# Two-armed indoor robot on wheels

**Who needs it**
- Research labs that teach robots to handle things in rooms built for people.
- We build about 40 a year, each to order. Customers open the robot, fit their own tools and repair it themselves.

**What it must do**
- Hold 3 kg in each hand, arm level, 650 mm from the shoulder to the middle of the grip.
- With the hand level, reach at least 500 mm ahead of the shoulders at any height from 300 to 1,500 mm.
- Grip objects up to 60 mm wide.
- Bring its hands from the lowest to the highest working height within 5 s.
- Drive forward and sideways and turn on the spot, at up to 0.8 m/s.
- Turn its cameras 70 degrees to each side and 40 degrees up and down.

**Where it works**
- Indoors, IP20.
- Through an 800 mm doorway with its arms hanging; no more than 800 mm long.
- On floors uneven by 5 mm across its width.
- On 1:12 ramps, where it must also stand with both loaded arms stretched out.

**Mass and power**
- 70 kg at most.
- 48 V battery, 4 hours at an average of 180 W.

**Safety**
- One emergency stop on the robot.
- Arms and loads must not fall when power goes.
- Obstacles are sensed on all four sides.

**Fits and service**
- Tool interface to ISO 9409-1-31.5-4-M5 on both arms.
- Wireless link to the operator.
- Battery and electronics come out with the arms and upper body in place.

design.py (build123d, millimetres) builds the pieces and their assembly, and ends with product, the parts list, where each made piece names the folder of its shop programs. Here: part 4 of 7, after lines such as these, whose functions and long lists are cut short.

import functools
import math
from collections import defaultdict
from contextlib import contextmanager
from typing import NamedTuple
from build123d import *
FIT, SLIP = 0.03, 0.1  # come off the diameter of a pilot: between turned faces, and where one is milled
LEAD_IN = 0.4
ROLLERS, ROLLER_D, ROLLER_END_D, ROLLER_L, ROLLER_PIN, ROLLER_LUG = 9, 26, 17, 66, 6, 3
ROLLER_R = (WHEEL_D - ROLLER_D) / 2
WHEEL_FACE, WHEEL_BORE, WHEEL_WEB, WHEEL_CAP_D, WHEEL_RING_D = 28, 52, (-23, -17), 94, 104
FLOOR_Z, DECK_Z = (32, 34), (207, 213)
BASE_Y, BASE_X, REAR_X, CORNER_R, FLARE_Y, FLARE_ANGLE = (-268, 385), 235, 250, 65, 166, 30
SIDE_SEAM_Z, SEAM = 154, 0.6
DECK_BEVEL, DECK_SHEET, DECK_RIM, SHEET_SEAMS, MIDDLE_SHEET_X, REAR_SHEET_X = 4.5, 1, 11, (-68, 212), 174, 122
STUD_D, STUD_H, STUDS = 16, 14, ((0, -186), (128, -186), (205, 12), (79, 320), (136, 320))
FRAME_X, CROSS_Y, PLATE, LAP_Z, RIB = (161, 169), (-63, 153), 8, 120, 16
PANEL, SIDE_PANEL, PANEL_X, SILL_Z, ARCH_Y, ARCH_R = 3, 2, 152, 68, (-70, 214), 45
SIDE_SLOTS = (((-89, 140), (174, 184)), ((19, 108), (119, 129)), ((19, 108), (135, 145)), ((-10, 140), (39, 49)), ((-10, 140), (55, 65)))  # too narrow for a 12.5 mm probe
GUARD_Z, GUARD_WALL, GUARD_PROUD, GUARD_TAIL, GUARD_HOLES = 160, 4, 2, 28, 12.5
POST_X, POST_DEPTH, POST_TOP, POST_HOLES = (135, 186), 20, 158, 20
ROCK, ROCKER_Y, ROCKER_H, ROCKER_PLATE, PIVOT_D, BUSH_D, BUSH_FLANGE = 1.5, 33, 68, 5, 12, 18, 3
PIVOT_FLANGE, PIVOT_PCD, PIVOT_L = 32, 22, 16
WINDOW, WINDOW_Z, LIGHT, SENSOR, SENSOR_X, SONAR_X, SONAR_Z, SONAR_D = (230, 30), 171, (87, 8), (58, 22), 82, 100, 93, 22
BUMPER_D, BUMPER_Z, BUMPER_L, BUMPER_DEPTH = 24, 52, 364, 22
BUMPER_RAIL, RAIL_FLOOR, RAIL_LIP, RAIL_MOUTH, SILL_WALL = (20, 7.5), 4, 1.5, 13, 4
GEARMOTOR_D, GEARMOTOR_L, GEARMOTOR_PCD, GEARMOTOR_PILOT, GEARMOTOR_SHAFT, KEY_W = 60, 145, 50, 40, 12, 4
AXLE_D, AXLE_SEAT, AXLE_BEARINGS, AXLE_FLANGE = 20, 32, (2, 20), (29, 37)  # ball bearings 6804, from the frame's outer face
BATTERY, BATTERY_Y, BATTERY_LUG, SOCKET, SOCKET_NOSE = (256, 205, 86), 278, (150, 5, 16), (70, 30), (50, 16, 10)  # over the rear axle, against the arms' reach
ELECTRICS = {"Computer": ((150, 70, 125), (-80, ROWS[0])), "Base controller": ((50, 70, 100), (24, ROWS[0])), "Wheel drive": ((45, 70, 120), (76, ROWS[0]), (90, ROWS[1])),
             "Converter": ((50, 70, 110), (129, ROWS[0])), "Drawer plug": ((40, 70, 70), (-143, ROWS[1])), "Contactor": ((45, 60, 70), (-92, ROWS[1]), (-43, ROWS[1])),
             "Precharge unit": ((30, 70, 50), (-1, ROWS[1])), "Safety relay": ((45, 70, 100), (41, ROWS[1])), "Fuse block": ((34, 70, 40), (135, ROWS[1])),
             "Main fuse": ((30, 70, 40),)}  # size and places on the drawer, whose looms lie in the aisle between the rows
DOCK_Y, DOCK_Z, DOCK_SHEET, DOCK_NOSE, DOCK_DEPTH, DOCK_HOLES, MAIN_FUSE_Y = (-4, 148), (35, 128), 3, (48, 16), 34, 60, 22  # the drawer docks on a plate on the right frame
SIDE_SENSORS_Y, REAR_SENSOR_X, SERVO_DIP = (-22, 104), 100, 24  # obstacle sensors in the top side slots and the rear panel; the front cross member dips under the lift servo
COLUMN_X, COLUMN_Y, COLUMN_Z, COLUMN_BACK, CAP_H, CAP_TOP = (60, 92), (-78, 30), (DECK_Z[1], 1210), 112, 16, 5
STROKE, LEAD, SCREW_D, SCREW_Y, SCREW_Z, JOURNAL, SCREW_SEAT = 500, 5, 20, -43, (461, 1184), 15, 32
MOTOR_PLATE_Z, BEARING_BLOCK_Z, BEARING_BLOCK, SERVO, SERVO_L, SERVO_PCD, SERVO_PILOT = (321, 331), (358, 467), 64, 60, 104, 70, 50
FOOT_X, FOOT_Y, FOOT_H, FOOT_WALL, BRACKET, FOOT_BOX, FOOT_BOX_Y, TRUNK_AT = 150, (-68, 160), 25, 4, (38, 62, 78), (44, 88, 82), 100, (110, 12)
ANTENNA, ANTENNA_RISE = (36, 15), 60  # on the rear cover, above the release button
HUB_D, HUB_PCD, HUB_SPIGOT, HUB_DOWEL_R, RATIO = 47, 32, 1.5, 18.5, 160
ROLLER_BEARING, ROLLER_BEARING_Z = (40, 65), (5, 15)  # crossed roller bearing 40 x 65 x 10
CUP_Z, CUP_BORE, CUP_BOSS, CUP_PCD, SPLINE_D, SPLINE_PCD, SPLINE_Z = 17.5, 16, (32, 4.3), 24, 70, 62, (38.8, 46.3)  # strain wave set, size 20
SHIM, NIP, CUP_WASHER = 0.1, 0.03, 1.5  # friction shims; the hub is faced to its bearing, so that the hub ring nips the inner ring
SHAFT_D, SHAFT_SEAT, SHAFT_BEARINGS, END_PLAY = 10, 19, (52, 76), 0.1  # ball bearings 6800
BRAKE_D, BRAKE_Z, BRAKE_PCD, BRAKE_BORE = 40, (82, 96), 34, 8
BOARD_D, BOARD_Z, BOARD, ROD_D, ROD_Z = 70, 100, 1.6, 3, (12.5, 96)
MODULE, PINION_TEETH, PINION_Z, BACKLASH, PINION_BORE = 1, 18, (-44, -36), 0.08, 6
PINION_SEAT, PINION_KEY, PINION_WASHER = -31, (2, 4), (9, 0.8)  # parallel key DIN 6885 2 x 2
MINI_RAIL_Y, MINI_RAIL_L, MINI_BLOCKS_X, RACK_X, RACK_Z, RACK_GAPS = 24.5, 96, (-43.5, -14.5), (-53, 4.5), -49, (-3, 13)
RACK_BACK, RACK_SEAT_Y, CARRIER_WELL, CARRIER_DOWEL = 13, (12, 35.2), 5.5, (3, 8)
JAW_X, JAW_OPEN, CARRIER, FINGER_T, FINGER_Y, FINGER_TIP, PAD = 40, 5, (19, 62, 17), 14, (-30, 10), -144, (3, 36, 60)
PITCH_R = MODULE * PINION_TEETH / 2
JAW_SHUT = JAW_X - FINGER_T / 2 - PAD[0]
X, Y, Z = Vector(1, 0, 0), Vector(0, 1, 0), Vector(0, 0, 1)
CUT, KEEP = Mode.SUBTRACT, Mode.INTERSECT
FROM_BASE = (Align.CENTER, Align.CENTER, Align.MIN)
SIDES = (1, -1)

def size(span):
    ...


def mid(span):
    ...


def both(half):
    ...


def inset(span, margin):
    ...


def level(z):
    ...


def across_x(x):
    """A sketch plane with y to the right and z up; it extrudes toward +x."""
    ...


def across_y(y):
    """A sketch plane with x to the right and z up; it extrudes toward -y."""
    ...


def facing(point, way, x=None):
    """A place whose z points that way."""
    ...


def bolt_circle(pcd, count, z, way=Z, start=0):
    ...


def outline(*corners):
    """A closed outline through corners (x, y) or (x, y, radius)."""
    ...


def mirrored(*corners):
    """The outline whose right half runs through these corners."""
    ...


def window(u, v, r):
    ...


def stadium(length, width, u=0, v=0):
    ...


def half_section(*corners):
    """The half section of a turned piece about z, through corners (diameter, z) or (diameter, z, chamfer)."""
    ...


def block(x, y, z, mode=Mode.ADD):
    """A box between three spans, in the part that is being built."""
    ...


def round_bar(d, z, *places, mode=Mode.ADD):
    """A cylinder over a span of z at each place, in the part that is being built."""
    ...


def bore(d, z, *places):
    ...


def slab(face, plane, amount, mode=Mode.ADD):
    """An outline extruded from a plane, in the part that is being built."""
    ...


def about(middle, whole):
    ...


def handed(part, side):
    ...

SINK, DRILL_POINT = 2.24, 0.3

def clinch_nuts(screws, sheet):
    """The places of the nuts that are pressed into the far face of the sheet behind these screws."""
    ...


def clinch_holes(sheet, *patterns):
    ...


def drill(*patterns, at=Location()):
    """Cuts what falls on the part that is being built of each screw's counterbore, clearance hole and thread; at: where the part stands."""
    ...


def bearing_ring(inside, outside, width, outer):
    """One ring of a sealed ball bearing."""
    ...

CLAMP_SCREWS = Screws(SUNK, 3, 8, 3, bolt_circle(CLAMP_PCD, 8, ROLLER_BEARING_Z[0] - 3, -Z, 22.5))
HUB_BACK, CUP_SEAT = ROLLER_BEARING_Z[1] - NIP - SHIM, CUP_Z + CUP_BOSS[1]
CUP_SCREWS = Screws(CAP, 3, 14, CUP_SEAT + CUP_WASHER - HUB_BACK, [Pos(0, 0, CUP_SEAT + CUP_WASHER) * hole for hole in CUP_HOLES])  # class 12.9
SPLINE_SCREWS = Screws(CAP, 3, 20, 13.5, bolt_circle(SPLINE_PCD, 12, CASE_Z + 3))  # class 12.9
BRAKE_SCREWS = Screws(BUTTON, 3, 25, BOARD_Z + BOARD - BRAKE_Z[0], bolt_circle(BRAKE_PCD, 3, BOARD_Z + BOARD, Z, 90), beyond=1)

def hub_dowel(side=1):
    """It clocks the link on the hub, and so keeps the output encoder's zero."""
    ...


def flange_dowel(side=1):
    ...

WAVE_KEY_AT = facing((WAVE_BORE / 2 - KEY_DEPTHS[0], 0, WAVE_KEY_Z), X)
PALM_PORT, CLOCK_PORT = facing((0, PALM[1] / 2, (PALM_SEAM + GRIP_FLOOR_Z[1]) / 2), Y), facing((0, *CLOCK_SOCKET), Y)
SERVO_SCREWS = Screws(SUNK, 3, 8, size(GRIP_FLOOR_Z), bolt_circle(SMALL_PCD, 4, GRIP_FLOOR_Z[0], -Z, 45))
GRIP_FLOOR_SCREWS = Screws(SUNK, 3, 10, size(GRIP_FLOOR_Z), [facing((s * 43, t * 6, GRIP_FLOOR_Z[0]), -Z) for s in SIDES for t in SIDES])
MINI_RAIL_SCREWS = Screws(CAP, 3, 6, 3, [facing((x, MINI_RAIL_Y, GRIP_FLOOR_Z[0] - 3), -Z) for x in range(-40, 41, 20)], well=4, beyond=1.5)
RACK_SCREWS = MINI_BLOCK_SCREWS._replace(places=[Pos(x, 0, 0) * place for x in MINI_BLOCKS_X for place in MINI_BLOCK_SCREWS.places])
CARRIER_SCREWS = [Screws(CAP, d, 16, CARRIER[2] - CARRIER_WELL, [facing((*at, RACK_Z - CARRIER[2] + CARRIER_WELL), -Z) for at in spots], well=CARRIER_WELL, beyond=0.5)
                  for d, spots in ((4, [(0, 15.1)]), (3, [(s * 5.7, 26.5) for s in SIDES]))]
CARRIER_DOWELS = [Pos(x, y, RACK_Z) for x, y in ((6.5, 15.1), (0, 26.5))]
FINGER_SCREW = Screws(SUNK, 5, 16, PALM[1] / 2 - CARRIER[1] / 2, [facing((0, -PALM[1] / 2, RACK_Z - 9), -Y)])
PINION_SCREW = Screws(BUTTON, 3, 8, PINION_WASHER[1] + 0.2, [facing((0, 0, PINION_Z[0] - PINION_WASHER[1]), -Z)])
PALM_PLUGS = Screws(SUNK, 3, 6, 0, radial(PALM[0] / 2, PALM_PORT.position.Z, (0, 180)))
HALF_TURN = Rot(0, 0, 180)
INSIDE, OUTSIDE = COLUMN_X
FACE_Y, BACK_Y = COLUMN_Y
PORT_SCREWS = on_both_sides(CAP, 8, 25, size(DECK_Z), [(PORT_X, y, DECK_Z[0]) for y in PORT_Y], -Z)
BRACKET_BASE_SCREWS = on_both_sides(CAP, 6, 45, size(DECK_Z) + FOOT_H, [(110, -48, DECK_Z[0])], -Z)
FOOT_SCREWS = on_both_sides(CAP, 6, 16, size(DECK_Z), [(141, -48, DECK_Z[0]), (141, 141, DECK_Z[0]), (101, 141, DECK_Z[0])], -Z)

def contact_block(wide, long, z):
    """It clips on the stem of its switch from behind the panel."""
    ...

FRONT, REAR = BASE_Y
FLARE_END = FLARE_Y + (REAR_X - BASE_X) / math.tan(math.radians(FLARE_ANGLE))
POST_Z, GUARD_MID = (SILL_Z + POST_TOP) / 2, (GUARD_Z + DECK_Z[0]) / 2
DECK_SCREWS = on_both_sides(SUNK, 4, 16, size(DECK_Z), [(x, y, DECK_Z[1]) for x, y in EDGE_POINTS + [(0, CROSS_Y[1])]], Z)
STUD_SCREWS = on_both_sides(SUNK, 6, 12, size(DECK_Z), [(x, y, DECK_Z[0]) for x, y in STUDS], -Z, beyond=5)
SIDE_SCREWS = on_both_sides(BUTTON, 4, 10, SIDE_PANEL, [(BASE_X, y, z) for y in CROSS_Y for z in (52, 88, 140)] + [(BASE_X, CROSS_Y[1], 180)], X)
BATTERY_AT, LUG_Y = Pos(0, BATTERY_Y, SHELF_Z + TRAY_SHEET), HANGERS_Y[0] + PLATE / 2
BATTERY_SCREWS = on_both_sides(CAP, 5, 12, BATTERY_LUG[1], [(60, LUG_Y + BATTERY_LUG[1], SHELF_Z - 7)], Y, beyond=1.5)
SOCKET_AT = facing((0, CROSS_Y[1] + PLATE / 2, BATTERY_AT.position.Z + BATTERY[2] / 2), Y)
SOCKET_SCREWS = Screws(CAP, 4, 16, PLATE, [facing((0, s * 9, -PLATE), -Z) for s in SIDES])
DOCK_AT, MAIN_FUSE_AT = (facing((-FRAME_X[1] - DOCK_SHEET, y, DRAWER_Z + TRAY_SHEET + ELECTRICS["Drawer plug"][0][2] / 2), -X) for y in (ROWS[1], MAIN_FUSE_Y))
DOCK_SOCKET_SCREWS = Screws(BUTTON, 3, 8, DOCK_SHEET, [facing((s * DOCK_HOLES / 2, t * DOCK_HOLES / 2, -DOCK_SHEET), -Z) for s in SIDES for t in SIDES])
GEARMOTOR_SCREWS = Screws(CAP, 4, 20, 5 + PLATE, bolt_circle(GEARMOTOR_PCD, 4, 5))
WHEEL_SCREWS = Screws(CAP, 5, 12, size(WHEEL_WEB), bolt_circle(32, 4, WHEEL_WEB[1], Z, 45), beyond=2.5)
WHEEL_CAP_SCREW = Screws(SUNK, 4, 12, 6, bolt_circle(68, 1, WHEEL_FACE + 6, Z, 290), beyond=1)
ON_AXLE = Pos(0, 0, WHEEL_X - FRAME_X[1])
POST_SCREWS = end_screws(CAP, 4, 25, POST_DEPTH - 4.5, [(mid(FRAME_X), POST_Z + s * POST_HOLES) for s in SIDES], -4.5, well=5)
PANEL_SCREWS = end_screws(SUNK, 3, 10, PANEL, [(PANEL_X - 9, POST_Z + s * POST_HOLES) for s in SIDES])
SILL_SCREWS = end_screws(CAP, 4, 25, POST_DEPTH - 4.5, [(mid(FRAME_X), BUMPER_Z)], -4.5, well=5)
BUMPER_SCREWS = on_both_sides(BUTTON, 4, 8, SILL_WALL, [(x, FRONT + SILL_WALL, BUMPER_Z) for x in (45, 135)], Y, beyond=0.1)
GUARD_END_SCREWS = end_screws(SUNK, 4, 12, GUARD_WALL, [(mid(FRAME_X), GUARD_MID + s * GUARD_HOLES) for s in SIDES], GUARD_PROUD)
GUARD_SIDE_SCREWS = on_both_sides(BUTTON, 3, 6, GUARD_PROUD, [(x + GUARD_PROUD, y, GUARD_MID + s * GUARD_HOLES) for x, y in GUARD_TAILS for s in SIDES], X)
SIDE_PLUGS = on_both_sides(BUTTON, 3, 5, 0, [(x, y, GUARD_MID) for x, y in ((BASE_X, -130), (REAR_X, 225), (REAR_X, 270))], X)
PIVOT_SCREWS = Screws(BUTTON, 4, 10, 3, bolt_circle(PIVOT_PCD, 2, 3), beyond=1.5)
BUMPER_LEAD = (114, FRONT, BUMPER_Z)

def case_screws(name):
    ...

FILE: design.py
def make_rocker_bush():
    with BuildPart() as bush:
        revolve(half_section((PIVOT_D + 0.05, -ROCKER_PLATE), (BUSH_D + 0.04, -ROCKER_PLATE, LEAD_IN), (BUSH_D + 0.04, 0), (24, 0), (24, BUSH_FLANGE), (PIVOT_D + 0.05, BUSH_FLANGE)), Axis.Z)
    return bush.part


def make_rocker_pin():
    with BuildPart() as pin:
        revolve(half_section((0, -PIVOT_L), (PIVOT_D - FIT, -PIVOT_L, LEAD_IN), (PIVOT_D - FIT, 0), (PIVOT_FLANGE, 0), (PIVOT_FLANGE, 3, LEAD_IN), (0, 3)), Axis.Z)
        drill(PIVOT_SCREWS)
    return pin.part


def plan(margin=0):
    """The base's outline from above, drawn in by a margin."""
    shift = margin * math.tan(math.radians(FLARE_ANGLE / 2))
    return mirrored((BASE_X - margin, FRONT + margin, CORNER_R - margin), (BASE_X - margin, FLARE_Y + shift, 8 + margin), (REAR_X - margin, FLARE_END + shift, 20 - margin),
                    (REAR_X - margin, REAR - margin, CORNER_R - margin))


def make_deck():
    plane, thick = level(DECK_Z[0]), size(DECK_Z)
    with BuildPart() as deck:
        slab(plan(), plane, thick)
        chamfer(deck.faces().sort_by(Axis.Z)[-1].edges(), DECK_BEVEL)
        slab(window(both(56), (-2, 104), 12), plane, thick, CUT)
        slab(window(both(SERVO / 2 + 2), (SCREW_Y - SERVO / 2 - 1.5, 10), 3.5), plane, thick, CUT)  # the lift servo comes out downward
        for x, y in ((130, (166, 202)), (84, (116, 142))):
            slab(window(both(x), y, 12), plane, thick, CUT)
        for s in SIDES:
            for x, y in (((16, 112), (-244, -86)), ((121, 147), (-168, -86)), ((121, 147), (-244, -204)), ((178, 214), (-214, -84)), ((97, 140), (2, 124)), ((178, 228), (226, 340))):  # under the sheets and the foot bars
                slab(window(about(s * mid(x), size(x)), y, 12), plane, thick, CUT)
            slab(stadium(7, 150, s * 205, 125), plane, thick, CUT)
            slab(stadium(7, 110, s * 104, 286), plane, thick, CUT)
        drill(DECK_SCREWS, STUD_SCREWS, PORT_SCREWS, FOOT_SCREWS, BRACKET_BASE_SCREWS)
    return deck.part


def deck_sheet(x, y):
    """The part of the deck's black lining between these spans."""
    with BuildPart() as sheet:
        with BuildSketch():
            add(plan(DECK_RIM))
            add(window(x, y, 4), mode=KEEP)
            add([window(both(OUTSIDE + 0.5), (FACE_Y - 0.5, COLUMN_BACK + 0.5), 1), window(both(FOOT_X + 0.5), inset(FOOT_Y, -0.5), 3)], mode=CUT)
            with Locations(*[(s * u, v) for u, v in STUDS for s in SIDES]):
                Circle(STUD_D / 2 + 0.5, mode=CUT)
            with Locations(*[(place.position.X, place.position.Y) for place in DECK_SCREWS.places]):
                Circle(SINK * DECK_SCREWS.d / 2 + 0.5, mode=CUT)
        extrude(amount=DECK_SHEET)
    return sheet.part


def make_front_deck_sheet():
    return deck_sheet(both(PANEL_X - SEAM / 2), (FRONT, SHEET_SEAMS[0] - 1))


def make_corner_deck_sheet():
    return deck_sheet((PANEL_X + SEAM / 2, REAR_X), (FRONT, SHEET_SEAMS[0] - 1))


def make_middle_deck_sheet():
    return deck_sheet(both(MIDDLE_SHEET_X), (SHEET_SEAMS[0], SHEET_SEAMS[1] - 1))


def make_rear_deck_sheet():
    return deck_sheet((REAR_SHEET_X, REAR_X), (SHEET_SEAMS[1], REAR))


def make_deck_stud():
    top = STUD_H + DECK_SHEET
    with BuildPart() as stud:
        revolve(half_section((STUD_SCREWS.d, 0), (STUD_D, 0, LEAD_IN), (STUD_D, top, 1), (STUD_SCREWS.d, top, 1)), Axis.Z)
    return stud.part


def side_openings():
    """The wheel arches, vents and sensor holes, in the part that is being built."""
    for y in ((FRONT - ARCH_R, ARCH_Y[0]), (ARCH_Y[1], REAR + ARCH_R)):
        slab(window(y, (FLOOR_Z[0] - ARCH_R, GUARD_Z), ARCH_R), across_x(0), REAR_X, CUT)
    for y, z in SIDE_SLOTS:
        slab(window(y, z, size(z) / 2), across_x(0), REAR_X, CUT)
    for y in SIDE_SENSORS_Y:
        slab(stadium(SENSOR[0] + 0.4, SENSOR[1] + 0.4, y, mid(SIDE_SLOTS[0][1])), across_x(0), REAR_X, CUT)
    drill(SIDE_SCREWS)


def make_side_door():
    """The left one; the right one is the same blank with its other face out."""
    with BuildPart() as door:
        block((BASE_X - SIDE_PANEL, BASE_X), (ARCH_Y[0] - ARCH_R / 3, FLARE_Y + 1), (FLOOR_Z[0], SIDE_SEAM_Z - SEAM))
        side_openings()
    return door.part


def side_panel(side):
    t, (low, top), shift = SIDE_PANEL, (FLOOR_Z[0], DECK_Z[0]), SIDE_PANEL * math.tan(math.radians(FLARE_ANGLE / 2))
    front, rear = FRONT + CORNER_R + 1, REAR - CORNER_R - 1
    with BuildPart() as panel:
        slab(outline((BASE_X, front), (BASE_X, FLARE_Y, t), (REAR_X, FLARE_END, 2 * t), (REAR_X, rear), (REAR_X - t, rear), (REAR_X - t, FLARE_END + shift, t),
                     (BASE_X - t, FLARE_Y + shift, 2 * t), (BASE_X - t, front)), level(low), top - low)
        with Locations(Pos(BASE_X, FLARE_Y, low) * Rot(0, 0, -FLARE_ANGLE)):
            block(both(REAR), (FRONT - REAR, 3), (0, SIDE_SEAM_Z - low), CUT)
        side_openings()
        clinch_holes(SIDE_PANEL, GUARD_SIDE_SCREWS, SIDE_PLUGS)
    return handed(panel.part, side)


def make_left_side_panel():
    return side_panel(1)


def make_right_side_panel():
    return side_panel(-1)


def corner_guard(x, y, way):
    """Symmetric about its middle height, so that it serves both sides."""
    out, inner, tail = GUARD_PROUD, GUARD_PROUD - GUARD_WALL, y - way * (CORNER_R + GUARD_TAIL)
    step = y - way * CORNER_R
    with BuildPart() as guard:
        slab(outline((PANEL_X + 0.5, y + way * out), (x + out, y + way * out, CORNER_R + out), (x + out, tail), (x, tail), (x, step), (x + inner, step),
                     (x + inner, y + way * inner, CORNER_R + inner), (PANEL_X + 0.5, y + way * inner)), level(GUARD_Z + 0.3), DECK_Z[0] - GUARD_Z - 0.6)
        drill(GUARD_END_SCREWS, GUARD_SIDE_SCREWS)
    return guard.part


def make_front_guard():
    return corner_guard(BASE_X, FRONT, -1)


def make_rear_guard():
    return corner_guard(REAR_X, REAR, 1)


def make_corner_post():
    """The front left one; turned over it serves the other three corners."""
    (inner, outer), back = POST_X, FRONT + POST_DEPTH
    with BuildPart() as post:
        slab(outline((inner, FRONT + PANEL), (PANEL_X + 0.4, FRONT + PANEL), (PANEL_X + 0.4, FRONT), (outer, FRONT, 12), (outer, back), (PANEL_X, back), (inner, back - 5)), level(SILL_Z), POST_TOP - SILL_Z)
        drill(POST_SCREWS, PANEL_SCREWS)
    return post.part


def make_sill():
    back = FRONT + POST_DEPTH
    with BuildPart() as sill:
        slab(mirrored((POST_X[1], FRONT, 12), (POST_X[1], back)), level(FLOOR_Z[0]), SILL_Z - FLOOR_Z[0])
        for x in (-114, -38, 38, 114):
            slab(window(about(x, 72), inset((FLOOR_Z[0], SILL_Z), 4), 3), across_y(back), POST_DEPTH - SILL_WALL, CUT)
        bore(5, (0, POST_DEPTH), facing(BUMPER_LEAD, Y))
        drill(SILL_SCREWS, BUMPER_SCREWS)
    return sill.part


def along_bumper(*corners):
    """A length of profile on the sill, from the upper half of its section (z from its middle, depth from the sill)."""
    slab(mirrored(*corners), Plane((BUMPER_L / 2, FRONT, BUMPER_Z), Z, X).offset(-BUMPER_L), BUMPER_L)


def make_bumper_rail():
    (high, deep), mouth = BUMPER_RAIL, RAIL_MOUTH / 2
    with BuildPart() as rail:
        along_bumper((high / 2, 0), (high / 2, deep), (mouth, deep), (mouth, deep - RAIL_LIP), (mouth + RAIL_LIP, deep - RAIL_LIP), (mouth + RAIL_LIP, RAIL_FLOOR))
        bore(8, (0, RAIL_FLOOR), *[facing((s * mid(FRAME_X), FRONT, BUMPER_Z), -Y) for s in SIDES], facing(BUMPER_LEAD, -Y))
        drill(BUMPER_SCREWS)
    return rail.part


def make_bumper():
    """Its foot snaps into the rail; no screw goes through it."""
    deep, mouth = BUMPER_RAIL[1], RAIL_MOUTH / 2
    with BuildPart() as bumper:
        along_bumper((mouth - 0.5, RAIL_FLOOR + 0.2), (mouth + 0.7, deep - RAIL_LIP), (mouth, deep - RAIL_LIP), (mouth, deep), (BUMPER_D / 2, deep), (BUMPER_D / 2, BUMPER_DEPTH, BUMPER_D / 2))
        chamfer(bumper.edges().filter_by(lambda e: abs(e.center().X) > BUMPER_L / 2 - 1 and e.center().Y < FRONT - deep - 0.1), 3)
    return bumper.part


SONARS_AT = [facing((s * SONAR_X, FRONT + PANEL, SONAR_Z), -Y) for s in SIDES]
BEZEL_AT = facing((0, FRONT + PANEL, WINDOW_Z), -Y)
REAR_SENSORS_AT = [facing((s * REAR_SENSOR_X, REAR - PANEL, SONAR_Z), Y) for s in SIDES]


def side_sensors_at(side):
    return [facing((side * (BASE_X - SIDE_PANEL), y, mid(SIDE_SLOTS[0][1])), side * X) for y in SIDE_SENSORS_Y]


def make_front_panel():
    with BuildPart() as panel:
        block(both(PANEL_X), (FRONT, FRONT + PANEL), (SILL_Z, DECK_Z[0]))
        slab(stadium(*WINDOW), Plane(BEZEL_AT), PANEL, CUT)
        bore(SONAR_D + 0.3, (0, PANEL), *SONARS_AT)
        drill(PANEL_SCREWS)
    return panel.part


def make_rear_panel():  # the battery's door
    with BuildPart() as panel:
        block(both(PANEL_X), (REAR - PANEL, REAR), (SILL_Z, DECK_Z[0]))
        for x in range(-112, 113, 16):
            slab(stadium(7, 56, x, POST_Z + 28 * (abs(x) > 48)), across_y(REAR), PANEL, CUT)
        for at in REAR_SENSORS_AT:
            slab(stadium(SENSOR[0] + 0.4, SENSOR[1] + 0.4), Plane(at), PANEL, CUT)
        drill(PANEL_SCREWS)
    return panel.part


def make_sensor_bezel():
    with BuildPart() as bezel:
        slab(stadium(WINDOW[0] - 0.4, WINDOW[1] - 0.4), level(0), PANEL - 0.5)
        slab(stadium(WINDOW[0] + 10, WINDOW[1] + 10), level(0), -3)
        slab(stadium(LIGHT[0] + 0.4, LIGHT[1] + 0.4), level(-3), 6, CUT)
        for s in SIDES:
            slab(stadium(SENSOR[0] + 0.4, SENSOR[1] + 0.4, s * SENSOR_X), level(-3), 6, CUT)
    return bezel.part


def flanged_insert(length, width, depth, proud):
    with BuildPart() as insert:
        slab(stadium(length, width), level(0), proud)
        slab(stadium(length + 5, width + 5), level(0), -depth)
    return insert.part


def make_base_light():
    return flanged_insert(*LIGHT, 5, 6.5)


def make_obstacle_sensor():
    return flanged_insert(*SENSOR, 16, SIDE_PANEL)


def make_range_sensor():
    with BuildPart() as sensor:
        revolve(half_section((0, -14), (SONAR_D + 5, -14), (SONAR_D + 5, 0), (SONAR_D, 0), (SONAR_D, PANEL - 0.5), (SONAR_D - 4, PANEL - 0.5), (12, 0), (0, 0)), Axis.Z)
    return sensor.part


def make_main_switch():
    with BuildPart() as switch:
        revolve(half_section((0, -20), (19, -20), (19, -13), (22, -13), (22, 0), (36, 0), (36, 6, 1), (0, 6)), Axis.Z)
        block(both(4), both(17), (6, 20))
    return switch.part


def make_main_switch_contacts():
    return contact_block(46, 46, (-70, -14))


def make_reset_button():
    with BuildPart() as button:
        revolve(half_section((0, -26), (14, -26), (14, -15), (16, -15), (16, 0), (18, 0), (18, 2, 0.6), (12, 2), (12, 2.3), (0, 2.3)), Axis.Z)
    return button.part


def make_release_button():
    return make_reset_button()


def make_antenna():
    d, high = ANTENNA
    with BuildPart() as puck:
        revolve(half_section((0, -12), (16, -12), (16, 0), (d, 0), (d, high, 4), (0, high)), Axis.Z)
    return puck.part


def make_charge_socket():
    with BuildPart() as socket:
        revolve(half_section((0, -14), (16, -14), (16, 0), (19, 0), (19, 2), (15, 2), (15, 8), (12.5, 8), (12.5, 0), (0, 0)), Axis.Z)
    return socket.part


def electric_case(name):
    wide, deep, high = ELECTRICS[name][0]
    with BuildPart() as case:
        slab(window(both(wide / 2), both(deep / 2), 3), level(0), high)
        drill(case_screws(name))
    return case.part

def make_battery():
    """It slides in from the rear onto its socket; two screws hold its lug to the hanger, and its end has a grip."""
    (wide, deep, high), (lug, thick, drop), low = BATTERY, BATTERY_LUG, BATTERY_AT.position.Z
    with BuildPart() as pack:
        slab(window(both(wide / 2), both(deep / 2), 3), Plane(BATTERY_AT), high)
        block(both(lug / 2), (LUG_Y, LUG_Y + thick), (low - drop, low))
        slab(window(both(SOCKET_NOSE[0] / 2 + 0.3), both(SOCKET_NOSE[1] / 2 + 0.3), 3), Plane(SOCKET_AT).offset(BATTERY_Y - deep / 2 - SOCKET_AT.position.Y), SOCKET_NOSE[2], CUT)
        slab(stadium(100, 22, v=low + high / 2), across_y(BATTERY_Y + deep / 2), 6, CUT)
        slab(window(both(40), about(low + high / 2 + 6, 34), 3), across_y(BATTERY_Y + deep / 2 - 4), 14, CUT)
        drill(BATTERY_SCREWS)
    return pack.part


def make_battery_socket():
    deep = BATTERY_Y - BATTERY[1] / 2 - SOCKET_AT.position.Y - 0.5
    with BuildPart() as socket:
        Box(*SOCKET, deep, align=FROM_BASE)
        slab(window(both(SOCKET_NOSE[0] / 2), both(SOCKET_NOSE[1] / 2), 3), level(deep), SOCKET_NOSE[2])
        drill(SOCKET_SCREWS)
    return socket.part


def make_drawer_plug():
    """It floats on its foot and finds the socket by its chamfered nose; the drawer's two screws pull it home."""
    (wide, _, high), (at, _) = ELECTRICS["Drawer plug"]
    with BuildPart() as plug:
        add(electric_case("Drawer plug"))
        slab(window(both(DOCK_NOSE[0] / 2), about(high / 2, DOCK_NOSE[0]), 4), across_x(-wide / 2), DOCK_AT.position.X - DOCK_NOSE[1] - at + wide / 2)
        chamfer(plug.faces().sort_by(Axis.X)[0].edges(), 1.5)
    return plug.part


def make_drawer_socket():
    half, mouth = ELECTRICS["Drawer plug"][0][1] / 2, DOCK_NOSE[0] / 2 + 0.3
    with BuildPart() as socket:
        slab(window(both(half), both(half), 3), level(0), DOCK_DEPTH)
        slab(window(both(mouth), both(mouth), 4), level(0), DOCK_NOSE[1] + 0.5, CUT)
        drill(DOCK_SOCKET_SCREWS)
    return socket.part


def make_precharge_unit():
    return electric_case("Precharge unit")


def make_computer():
    return electric_case("Computer")


def make_base_controller():
    return electric_case("Base controller")


def make_wheel_drive():
    return electric_case("Wheel drive")


def make_converter():
    return electric_case("Converter")


def make_safety_relay():
    return electric_case("Safety relay")


def make_contactor():
    return electric_case("Contactor")


def make_main_fuse():
    return electric_case("Main fuse")


def make_fuse_block():
    return electric_case("Fuse block")


# ======================================================================== wheels: z along the axle, outward
def make_gear_motor_case():
    with BuildPart() as case:
        revolve(half_section((0, -PLATE - GEARMOTOR_L), (GEARMOTOR_D - 3, -PLATE - GEARMOTOR_L, 2), (GEARMOTOR_D - 3, -60), (GEARMOTOR_D, -60), (GEARMOTOR_D, -PLATE), (GEARMOTOR_PILOT - FIT, -PLATE),
                             (GEARMOTOR_PILOT - FIT, 3 - PLATE, LEAD_IN), (GEARMOTOR_SHAFT + 0.1, 3 - PLATE), (GEARMOTOR_SHAFT + 0.1, -24), (18, -24), (18, -30), (0, -30)), Axis.Z)
        drill(GEARMOTOR_SCREWS)
    return case.part


def make_gear_motor_shaft():
    with BuildPart() as shaft:
        round_bar(GEARMOTOR_SHAFT - FIT, (-29.9, 22))
        round_bar(17.8, (-29.9, -24.1))
        slab(stadium(KEY_W - FIT, 20, v=10), across_x(0), GEARMOTOR_SHAFT / 2 + 1.5)
    return shaft.part


def make_axle_housing():
    inner, outer, end = AXLE_BEARINGS[0] + 7, AXLE_BEARINGS[1], AXLE_FLANGE[0] - 1
    with BuildPart() as housing:
        revolve(half_section((AXLE_SEAT, -3, LEAD_IN), (GEARMOTOR_PILOT - FIT, -3, LEAD_IN), (GEARMOTOR_PILOT - FIT, 0), (62, 0), (62, 5, LEAD_IN), (40, 5), (40, end, LEAD_IN), (AXLE_SEAT, end, LEAD_IN),
                             (AXLE_SEAT, outer), (AXLE_SEAT - 3, outer), (AXLE_SEAT - 3, inner), (AXLE_SEAT, inner)), Axis.Z)
        drill(GEARMOTOR_SCREWS)
    return housing.part


CIRCLIP_Z, KEYWAY_TO = (AXLE_BEARINGS[0] - 1.3, AXLE_BEARINGS[0]), GEARMOTOR_SHAFT / 2 + 1.8


def make_wheel_axle():
    (near, far), seat = AXLE_FLANGE, AXLE_BEARINGS[1] + 7
    with BuildPart() as axle:
        revolve(half_section((GEARMOTOR_SHAFT, -2, LEAD_IN), (AXLE_D, -2, LEAD_IN), (AXLE_D, CIRCLIP_Z[0]), (19, CIRCLIP_Z[0]), (19, CIRCLIP_Z[1]), (AXLE_D, CIRCLIP_Z[1]), (AXLE_D, seat), (23, seat), (23, near),
                             (42, near), (42, far, LEAD_IN), (AXLE_D - FIT, far), (AXLE_D - FIT, far + 4, LEAD_IN), (GEARMOTOR_SHAFT, far + 4)), Axis.Z)
        block((0, KEYWAY_TO), both(KEY_W / 2), (-2, far + 4), CUT)
        drill(WHEEL_SCREWS, at=ON_AXLE.inverse())
    return axle.part


def make_axle_bearing_outer_ring():
    return bearing_ring(AXLE_D, AXLE_SEAT, 7, True)


def make_axle_bearing_inner_ring():
    return bearing_ring(AXLE_D, AXLE_SEAT, 7, False)


def make_circlip():
    with BuildPart() as clip:
        round_bar(23.6, (0, 1.2))
        bore(19, (0, 1.2))
        block(both(1.5), (0, AXLE_D), (0, 1.2), CUT)
    return clip.part


def roller_places(hand):
    return [Rot(0, 0, k * 360 / ROLLERS) * facing((ROLLER_R, 0, 0), (0, hand, 1), X) for k in range(ROLLERS)]


def roller_body(grow=0):
    half, end = ROLLER_L / 2 + grow, ROLLER_END_D / 2 + grow
    barrel = Edge.make_three_point_arc((end, 0, -half), (ROLLER_D / 2 + grow, 0, 0), (end, 0, half))
    return Face(Wire([barrel, *Wire.make_polygon([(end, 0, half), (0, 0, half), (0, 0, -half), (end, 0, -half)], close=False).edges()]))


def wheel_hub(hand):
    face, lug = WHEEL_FACE, ROLLER_L / 2 + 0.5
    with BuildPart() as hub:
        revolve(half_section((WHEEL_BORE, -face), (108, -face), (108, 3 - face), (58, 3 - face), (58, face - 7), (78, face - 7), (78, face - 3), (124, face - 3), (124, face - 1), (108, face),
                             (WHEEL_BORE, face), (WHEEL_BORE, WHEEL_WEB[1]), (AXLE_D, WHEEL_WEB[1]), (AXLE_D, WHEEL_WEB[0]), (WHEEL_BORE, WHEEL_WEB[0])), Axis.Z)
        for place in roller_places(hand):
            add(place * Solid.revolve(roller_body(0.5), 360, Axis.Z), mode=CUT)
            for z in (lug, -lug - ROLLER_LUG):
                slab(stadium(30, 13, -8.5), Plane(place).offset(z), ROLLER_LUG)
            bore(ROLLER_PIN, both(lug + ROLLER_LUG), place)
        bore(WHEEL_RING_D + 3, (face, face + 5))
        drill(WHEEL_SCREWS, WHEEL_CAP_SCREW)
    return hub.part


def make_left_hand_wheel_hub():
    return wheel_hub(-1)


def make_right_hand_wheel_hub():
    return wheel_hub(1)


def make_wheel_roller():
    with BuildPart() as roller:
        revolve(roller_body(), Axis.Z)
        bore(ROLLER_PIN, both(ROLLER_L))
    return roller.part


def make_roller_pin():
    end = ROLLER_L / 2 + 0.5 + ROLLER_LUG
    with BuildPart() as pin:
        revolve(half_section((0, -end - 2), (9.5, -end - 2, 1), (9.5, -end), (ROLLER_PIN, -end), (ROLLER_PIN, end), (9.5, end), (9.5, end + 2, 1), (0, end + 2)), Axis.Z)
    return pin.part


def make_wheel_cap():
    face = WHEEL_FACE
    with BuildPart() as cap:
        revolve(half_section((0, face + 6), (WHEEL_CAP_D, face + 6, 1.5), (WHEEL_CAP_D, face), (WHEEL_BORE - 0.1, face), (WHEEL_BORE - 0.1, face - 3, LEAD_IN), (WHEEL_BORE - 5, face - 3),
                             (WHEEL_BORE - 5, face + 3.5), (0, face + 3.5)), Axis.Z)
        drill(WHEEL_CAP_SCREW)
    return cap.part


def make_wheel_ring():
    with BuildPart() as ring:
        revolve(half_section((WHEEL_CAP_D + 0.05, 0), (WHEEL_RING_D, 0), (WHEEL_RING_D, 4.5, 3), (WHEEL_CAP_D + 0.05, 4.5)), Axis.Z)
    return ring.part

# ======================================================================== putting it together
PLACES, BODIES, FRAMES, CARTRIDGES = defaultdict(list), defaultdict(list, base=[]), {}, {}
JOINS, JOINTS, COUPLES, DRIVES, STOPS, BENDS, TOOLS, WHEELS = [], [], [], [], [], [], [], []
ORDER = [[]]
HERE = Location()


def spot(at, point=(0, 0, 0)):
    return [round(v, 3) + 0 for v in (at * Pos(point)).position]


def heading(at, way=Z):
    return [round(v, 6) + 0 for v in ((at * Pos(way)).position - at.position).normalized()]


def copy_of(piece, at, body):
    PLACES[piece].append(at)
    name = f"{piece}-{len(PLACES[piece])}"
    BODIES[body].append(name)
    return name


def step(names, at, *moves):
    """One step of the order; the moves lead from the piece's place outward."""
    if len(moves) > 1:
        ORDER[-1].append({"put": names, "path": [[round(v * move.length, 3) for v in heading(at, move)] for move in moves]})
    else:
        ORDER[-1].append({"put": names, **({"from": heading(at, moves[0]), "travel": round(moves[0].length, 1)} if moves else {})})


def put(piece, at, body, *moves, **joins):
    name = copy_of(piece, at, body)
    step([name], at, *moves)
    JOINS.extend([name, other, how] for how, other in joins.items())
    return name


def put_unit(parts, at, *moves):
    """The parts of one bought unit, each (piece, body) or (piece, body, its own place)."""
    names = [copy_of(piece, own[0] if own else at, body) for piece, body, *own in parts]
    step(names, at, *moves)
    return names


def put_grommets(piece, wall, at, body, *ports):
    for port in ports:
        put(piece, at * port, body, 5 * Z, press=wall)


def put_clinch_nuts(wall, sheet, *patterns):
    for screws in patterns:
        for place in clinch_nuts(screws, sheet):
            put("Clinch nut", place, "base", 3 * Z, press=wall)


def put_bearing(kind, at, outer, inner, *moves):
    return put_unit([(f"{kind} outer ring", outer), (f"{kind} inner ring", inner)], at, *moves)


def screw_name(kind, d, length):
    return f"{kind} M{d}x{length}"


def fasten(screws, at, body, *detour):
    """Drives a pattern of screws, those that come from one side in one step."""
    sides = defaultdict(list)
    for place in screws.places:
        sides[tuple(heading(at * place))].append(copy_of(screw_name(*screws[:3]), at * place, body))
    for way, names in sides.items():
        step(names, HERE, Vector(way) * (screws.length + 1), *detour)
    return sum(sides.values(), [])


@contextmanager
def aside(name, at, *moves):
    """What is put together within is built on the bench and then fitted as one."""
    ORDER.append([])
    yield
    steps = ORDER.pop()
    ORDER[-1].append({"group": name, "steps": steps})
    step([f"@{name}"], at, *moves)


def hinge(name, on, moves, at, way, span=None, posed=0, **more):
    JOINTS.append({"name": name, "type": "hinge", "on": on, "moves": moves, "at": spot(at), "axis": heading(at, way), **more})
    if span:
        JOINTS[-1]["range"] = [end - posed for end in sorted(span)]


def slide(name, on, moves, at, way, span, **more):
    JOINTS.append({"name": name, "type": "slide", "on": on, "moves": moves, "at": spot(at), "axis": heading(at, way), "range": list(span), **more})


def drive(joint, by, rating, brake=False):
    DRIVES.append({"joint": joint, "by": list(by), **dict(zip(("rated", "peak", "speed"), rating)), "brake": brake})


# A level arm with its payload asks 46 N m of a shoulder (0.51 N m x 160 x 0.65 gives 53) and 22 of the twist; at the highest acceleration they ask a fifth more.
STRAIN_WAVE, TWIST_DRIVE, WRIST_DRIVE, SMALL_DRIVE, JAW_DRIVE = (52, 120, 140), (25, 56, 180), (8, 24, 240), (3, 8, 300), (2, 4, 320)
HEAD_DRIVE, LIFT_DRIVE, WHEEL_DRIVE = (3, 8, 60), (720, 2100, 150), (8, 20, 750)


def fit_cartridge(joint, at, turned, fixed, output, way):
    """A strain wave joint: at places its housing, turned its output; way is the joint's axis in at."""
    rotor, CARTRIDGES[joint] = f"{joint} rotor", (fixed, at)
    with aside(f"{joint} cartridge", at, -100 * Z):
        housing = put("Joint housing", at, fixed)
        put("Short dowel", at * flange_dowel() * Pos(0, 0, ROLLER_BEARING_Z[1] - 4), fixed, 45 * Z, press=housing)
        put_bearing("Crossed roller", at, fixed, output, -12 * Z)
        hub = put("Output hub", turned, output, -16 * Z)
        put("Short dowel", turned * hub_dowel() * Pos(0, 0, -4), output, -6 * Z, press=hub)
        put("Hub shim", turned, output, -6 * Z)
        put("Friction shim", turned * Pos(0, 0, HUB_BACK), output, 42 * Z)
        put("Hub ring", turned, output, 42 * Z)
        put("Friction shim", turned * Pos(0, 0, CUP_Z - SHIM), output, 42 * Z)
        clamp_ring = put("Bearing clamp ring", at, fixed, -6 * Z)
        fasten(CLAMP_SCREWS, at, fixed)
        put("Output seal", at, fixed, -6 * Z, press=clamp_ring)
        flexspline = put("Flexspline", turned, output, 36 * Z)
        put("Cup washer", turned * Pos(0, 0, CUP_SEAT), output, 36 * Z)
        fasten(CUP_SCREWS, turned, output)
        put("Circular spline", at, fixed, 15 * Z)
        rod = put("Encoder rod", turned, output, 42 * Z, glue=f"Hub ring-{len(PLACES['Hub ring'])}")
        with aside(f"{joint} motor", at, 56 * Z):
            case = put("Motor case", at, fixed)
            stator = put("Motor stator", at, fixed, -25 * Z, glue=case)
            put_bearing("Shaft bearing", at * Pos(0, 0, SHAFT_BEARINGS[1]), fixed, rotor, -30 * Z)
            shaft = put("Rotor shaft", turned, rotor, -45 * Z)
            put("Rod bush", turned, rotor, 9 * Z, press=shaft)
            magnets = put("Motor rotor", turned, rotor, -32 * Z, glue=shaft)
            with aside(f"{joint} motor front", at, -20 * Z):
                put("Motor front plate", at, fixed)
                put_bearing("Shaft bearing", at * Pos(0, 0, SHAFT_BEARINGS[0]), fixed, rotor, 6 * Z)
            put("Wave key", turned * WAVE_KEY_AT, rotor, 4 * Z)
            wave = put("Wave generator", turned, rotor, -13 * Z, glue=shaft)
        fasten(SPLINE_SCREWS, at, fixed)
        disc = put_unit([("Brake magnet", fixed), ("Brake disc", rotor, turned)], at, 16 * Z)[1]
        JOINS.append([disc, shaft, "glue"])
        put("Motor encoder ring", turned, rotor, 6 * Z, glue=shaft)
        cup = put("Magnet cup", turned, output, 7 * Z, glue=rod)
        put("Output encoder magnet", turned * Pos(0, 0, ROD_Z[1]), output, 4 * Z, glue=cup)
        for place in bolt_circle(BRAKE_PCD, 3, BRAKE_Z[1], Z, 90):
            put("Board spacer", at * place, fixed, 5 * Z)
        put("Joint driver board", at * Pos(0, 0, BOARD_Z), fixed, 5 * Z)
        fasten(BRAKE_SCREWS, at, fixed)
    hinge(rotor, fixed, rotor, at, way)
    COUPLES.append({"follows": rotor, "drive": joint, "ratio": -RATIO, "between": [wave, flexspline], "unit": True})
    drive(joint, (stator, magnets), STRAIN_WAVE, brake=True)


def put_actuator(kind, case_at, case_body, output_at, output_body, *moves):
    return put_unit([(f"{kind} case", case_body), (f"{kind} output", output_body, output_at)], case_at, *moves)


def fit_gripper(hand, at, body):
    pinion_body, pinion_at, jaws = f"{hand} pinion", at * Rot(0, 0, 90), [(at, f"{hand} jaw"), (at * HALF_TURN, f"{hand} second jaw")]
    palm = put("Gripper body", at, body)
    put("Tool plug", at * PALM_PORT, body, 8 * Z, press=palm)
    fasten(PALM_PLUGS, at, body)
    with aside(f"{hand} gripper drive", at, -45 * Z):
        put("Gripper floor", at, body)
        servo = put_unit([("Gripper servo case", body), ("Gripper servo shaft", pinion_body, pinion_at)], at, 16 * Z)
        fasten(SERVO_SCREWS, at, body)
        pinion = put("Pinion", pinion_at, pinion_body, -16 * Z)
        put("Pinion washer", pinion_at * Pos(0, 0, PINION_Z[0] - PINION_WASHER[1]), pinion_body, -5 * Z)
        fasten(PINION_SCREW, pinion_at, pinion_body)
        for jaw_at, jaw in jaws:
            put("Mini rail", jaw_at, body, -5 * Z)
            fasten(MINI_RAIL_SCREWS, jaw_at, body)
            for x in MINI_BLOCKS_X:
                put("Mini rail block", jaw_at * Pos(JAW_X + x, 0, 0), jaw, (25 - x) * X)
    fasten(GRIP_FLOOR_SCREWS, at, body)
    racks, pads = [], []
    for s, (jaw_at, jaw) in zip(SIDES, jaws):
        racks.append(put("Jaw rack", jaw_at * Pos(JAW_X, 0, 0), jaw, -14 * Z))
        fasten(RACK_SCREWS, jaw_at * Pos(JAW_X, 0, 0), jaw)
    for s, (jaw_at, jaw) in zip(SIDES, jaws):
        for place in CARRIER_DOWELS:
            put("Carrier dowel", jaw_at * Pos(JAW_X, 0, 0.5 - CARRIER_DOWEL[1] / 2) * place, jaw, -6 * Z, press=racks[(1 - s) // 2])
        put("Jaw carrier", jaw_at * Pos(JAW_X, 0, 0), jaw, -5 * Z)
        for screws in CARRIER_SCREWS:
            fasten(screws, jaw_at * Pos(JAW_X, 0, 0), jaw)
        finger_at = at * Pos(s * JAW_X, 0, 0)
        finger = put("Finger", finger_at, jaw, -20 * Z)
        fasten(FINGER_SCREW, finger_at, jaw)
        pads.append([put("Finger pad", finger_at * facing((t * FINGER_T / 2, mid(FINGER_Y), FINGER_TIP + 2), t * X, t * Y), jaw, 4 * Z, glue=finger) for t in (-s, s)])
    turn = math.degrees(1 / PITCH_R)
    hinge(f"{hand} gripper", body, pinion_body, at, -Z, (-JAW_SHUT * turn, JAW_OPEN * turn))
    drive(f"{hand} gripper", servo, JAW_DRIVE, brake=True)
    for (jaw_at, jaw), rack in zip(jaws, racks):
        slide(jaw, body, jaw, jaw_at * Pos(0, MINI_RAIL_Y, PINION_Z[1]), X, (-JAW_SHUT, JAW_OPEN))
        COUPLES.append({"follows": jaw, "drive": f"{hand} gripper", "ratio": 1 / turn, "between": [rack, pinion]})
        STOPS.extend([{"joint": jaw, "at": JAW_OPEN, "between": [rack, palm]}, {"joint": jaw, "at": -JAW_SHUT, "between": [pads[0][0], pads[1][0]]}])
    TOOLS.append({"on": palm, "at": spot(at, (0, mid(FINGER_Y), FINGER_TIP + PAD[2] / 2)), "payload_kg": 3})  # with both payloads at full reach and height it stands on a slope of 9.7 degrees, twice a 1:12 ramp


ARM_JOINTS = ("shoulder pitch", "shoulder roll", "arm twist", "elbow", "forearm roll", "wrist pitch", "wrist roll")


def arm_plug_at(s):
    return facing((s * 122, -36, 992), (0, 1, 1))
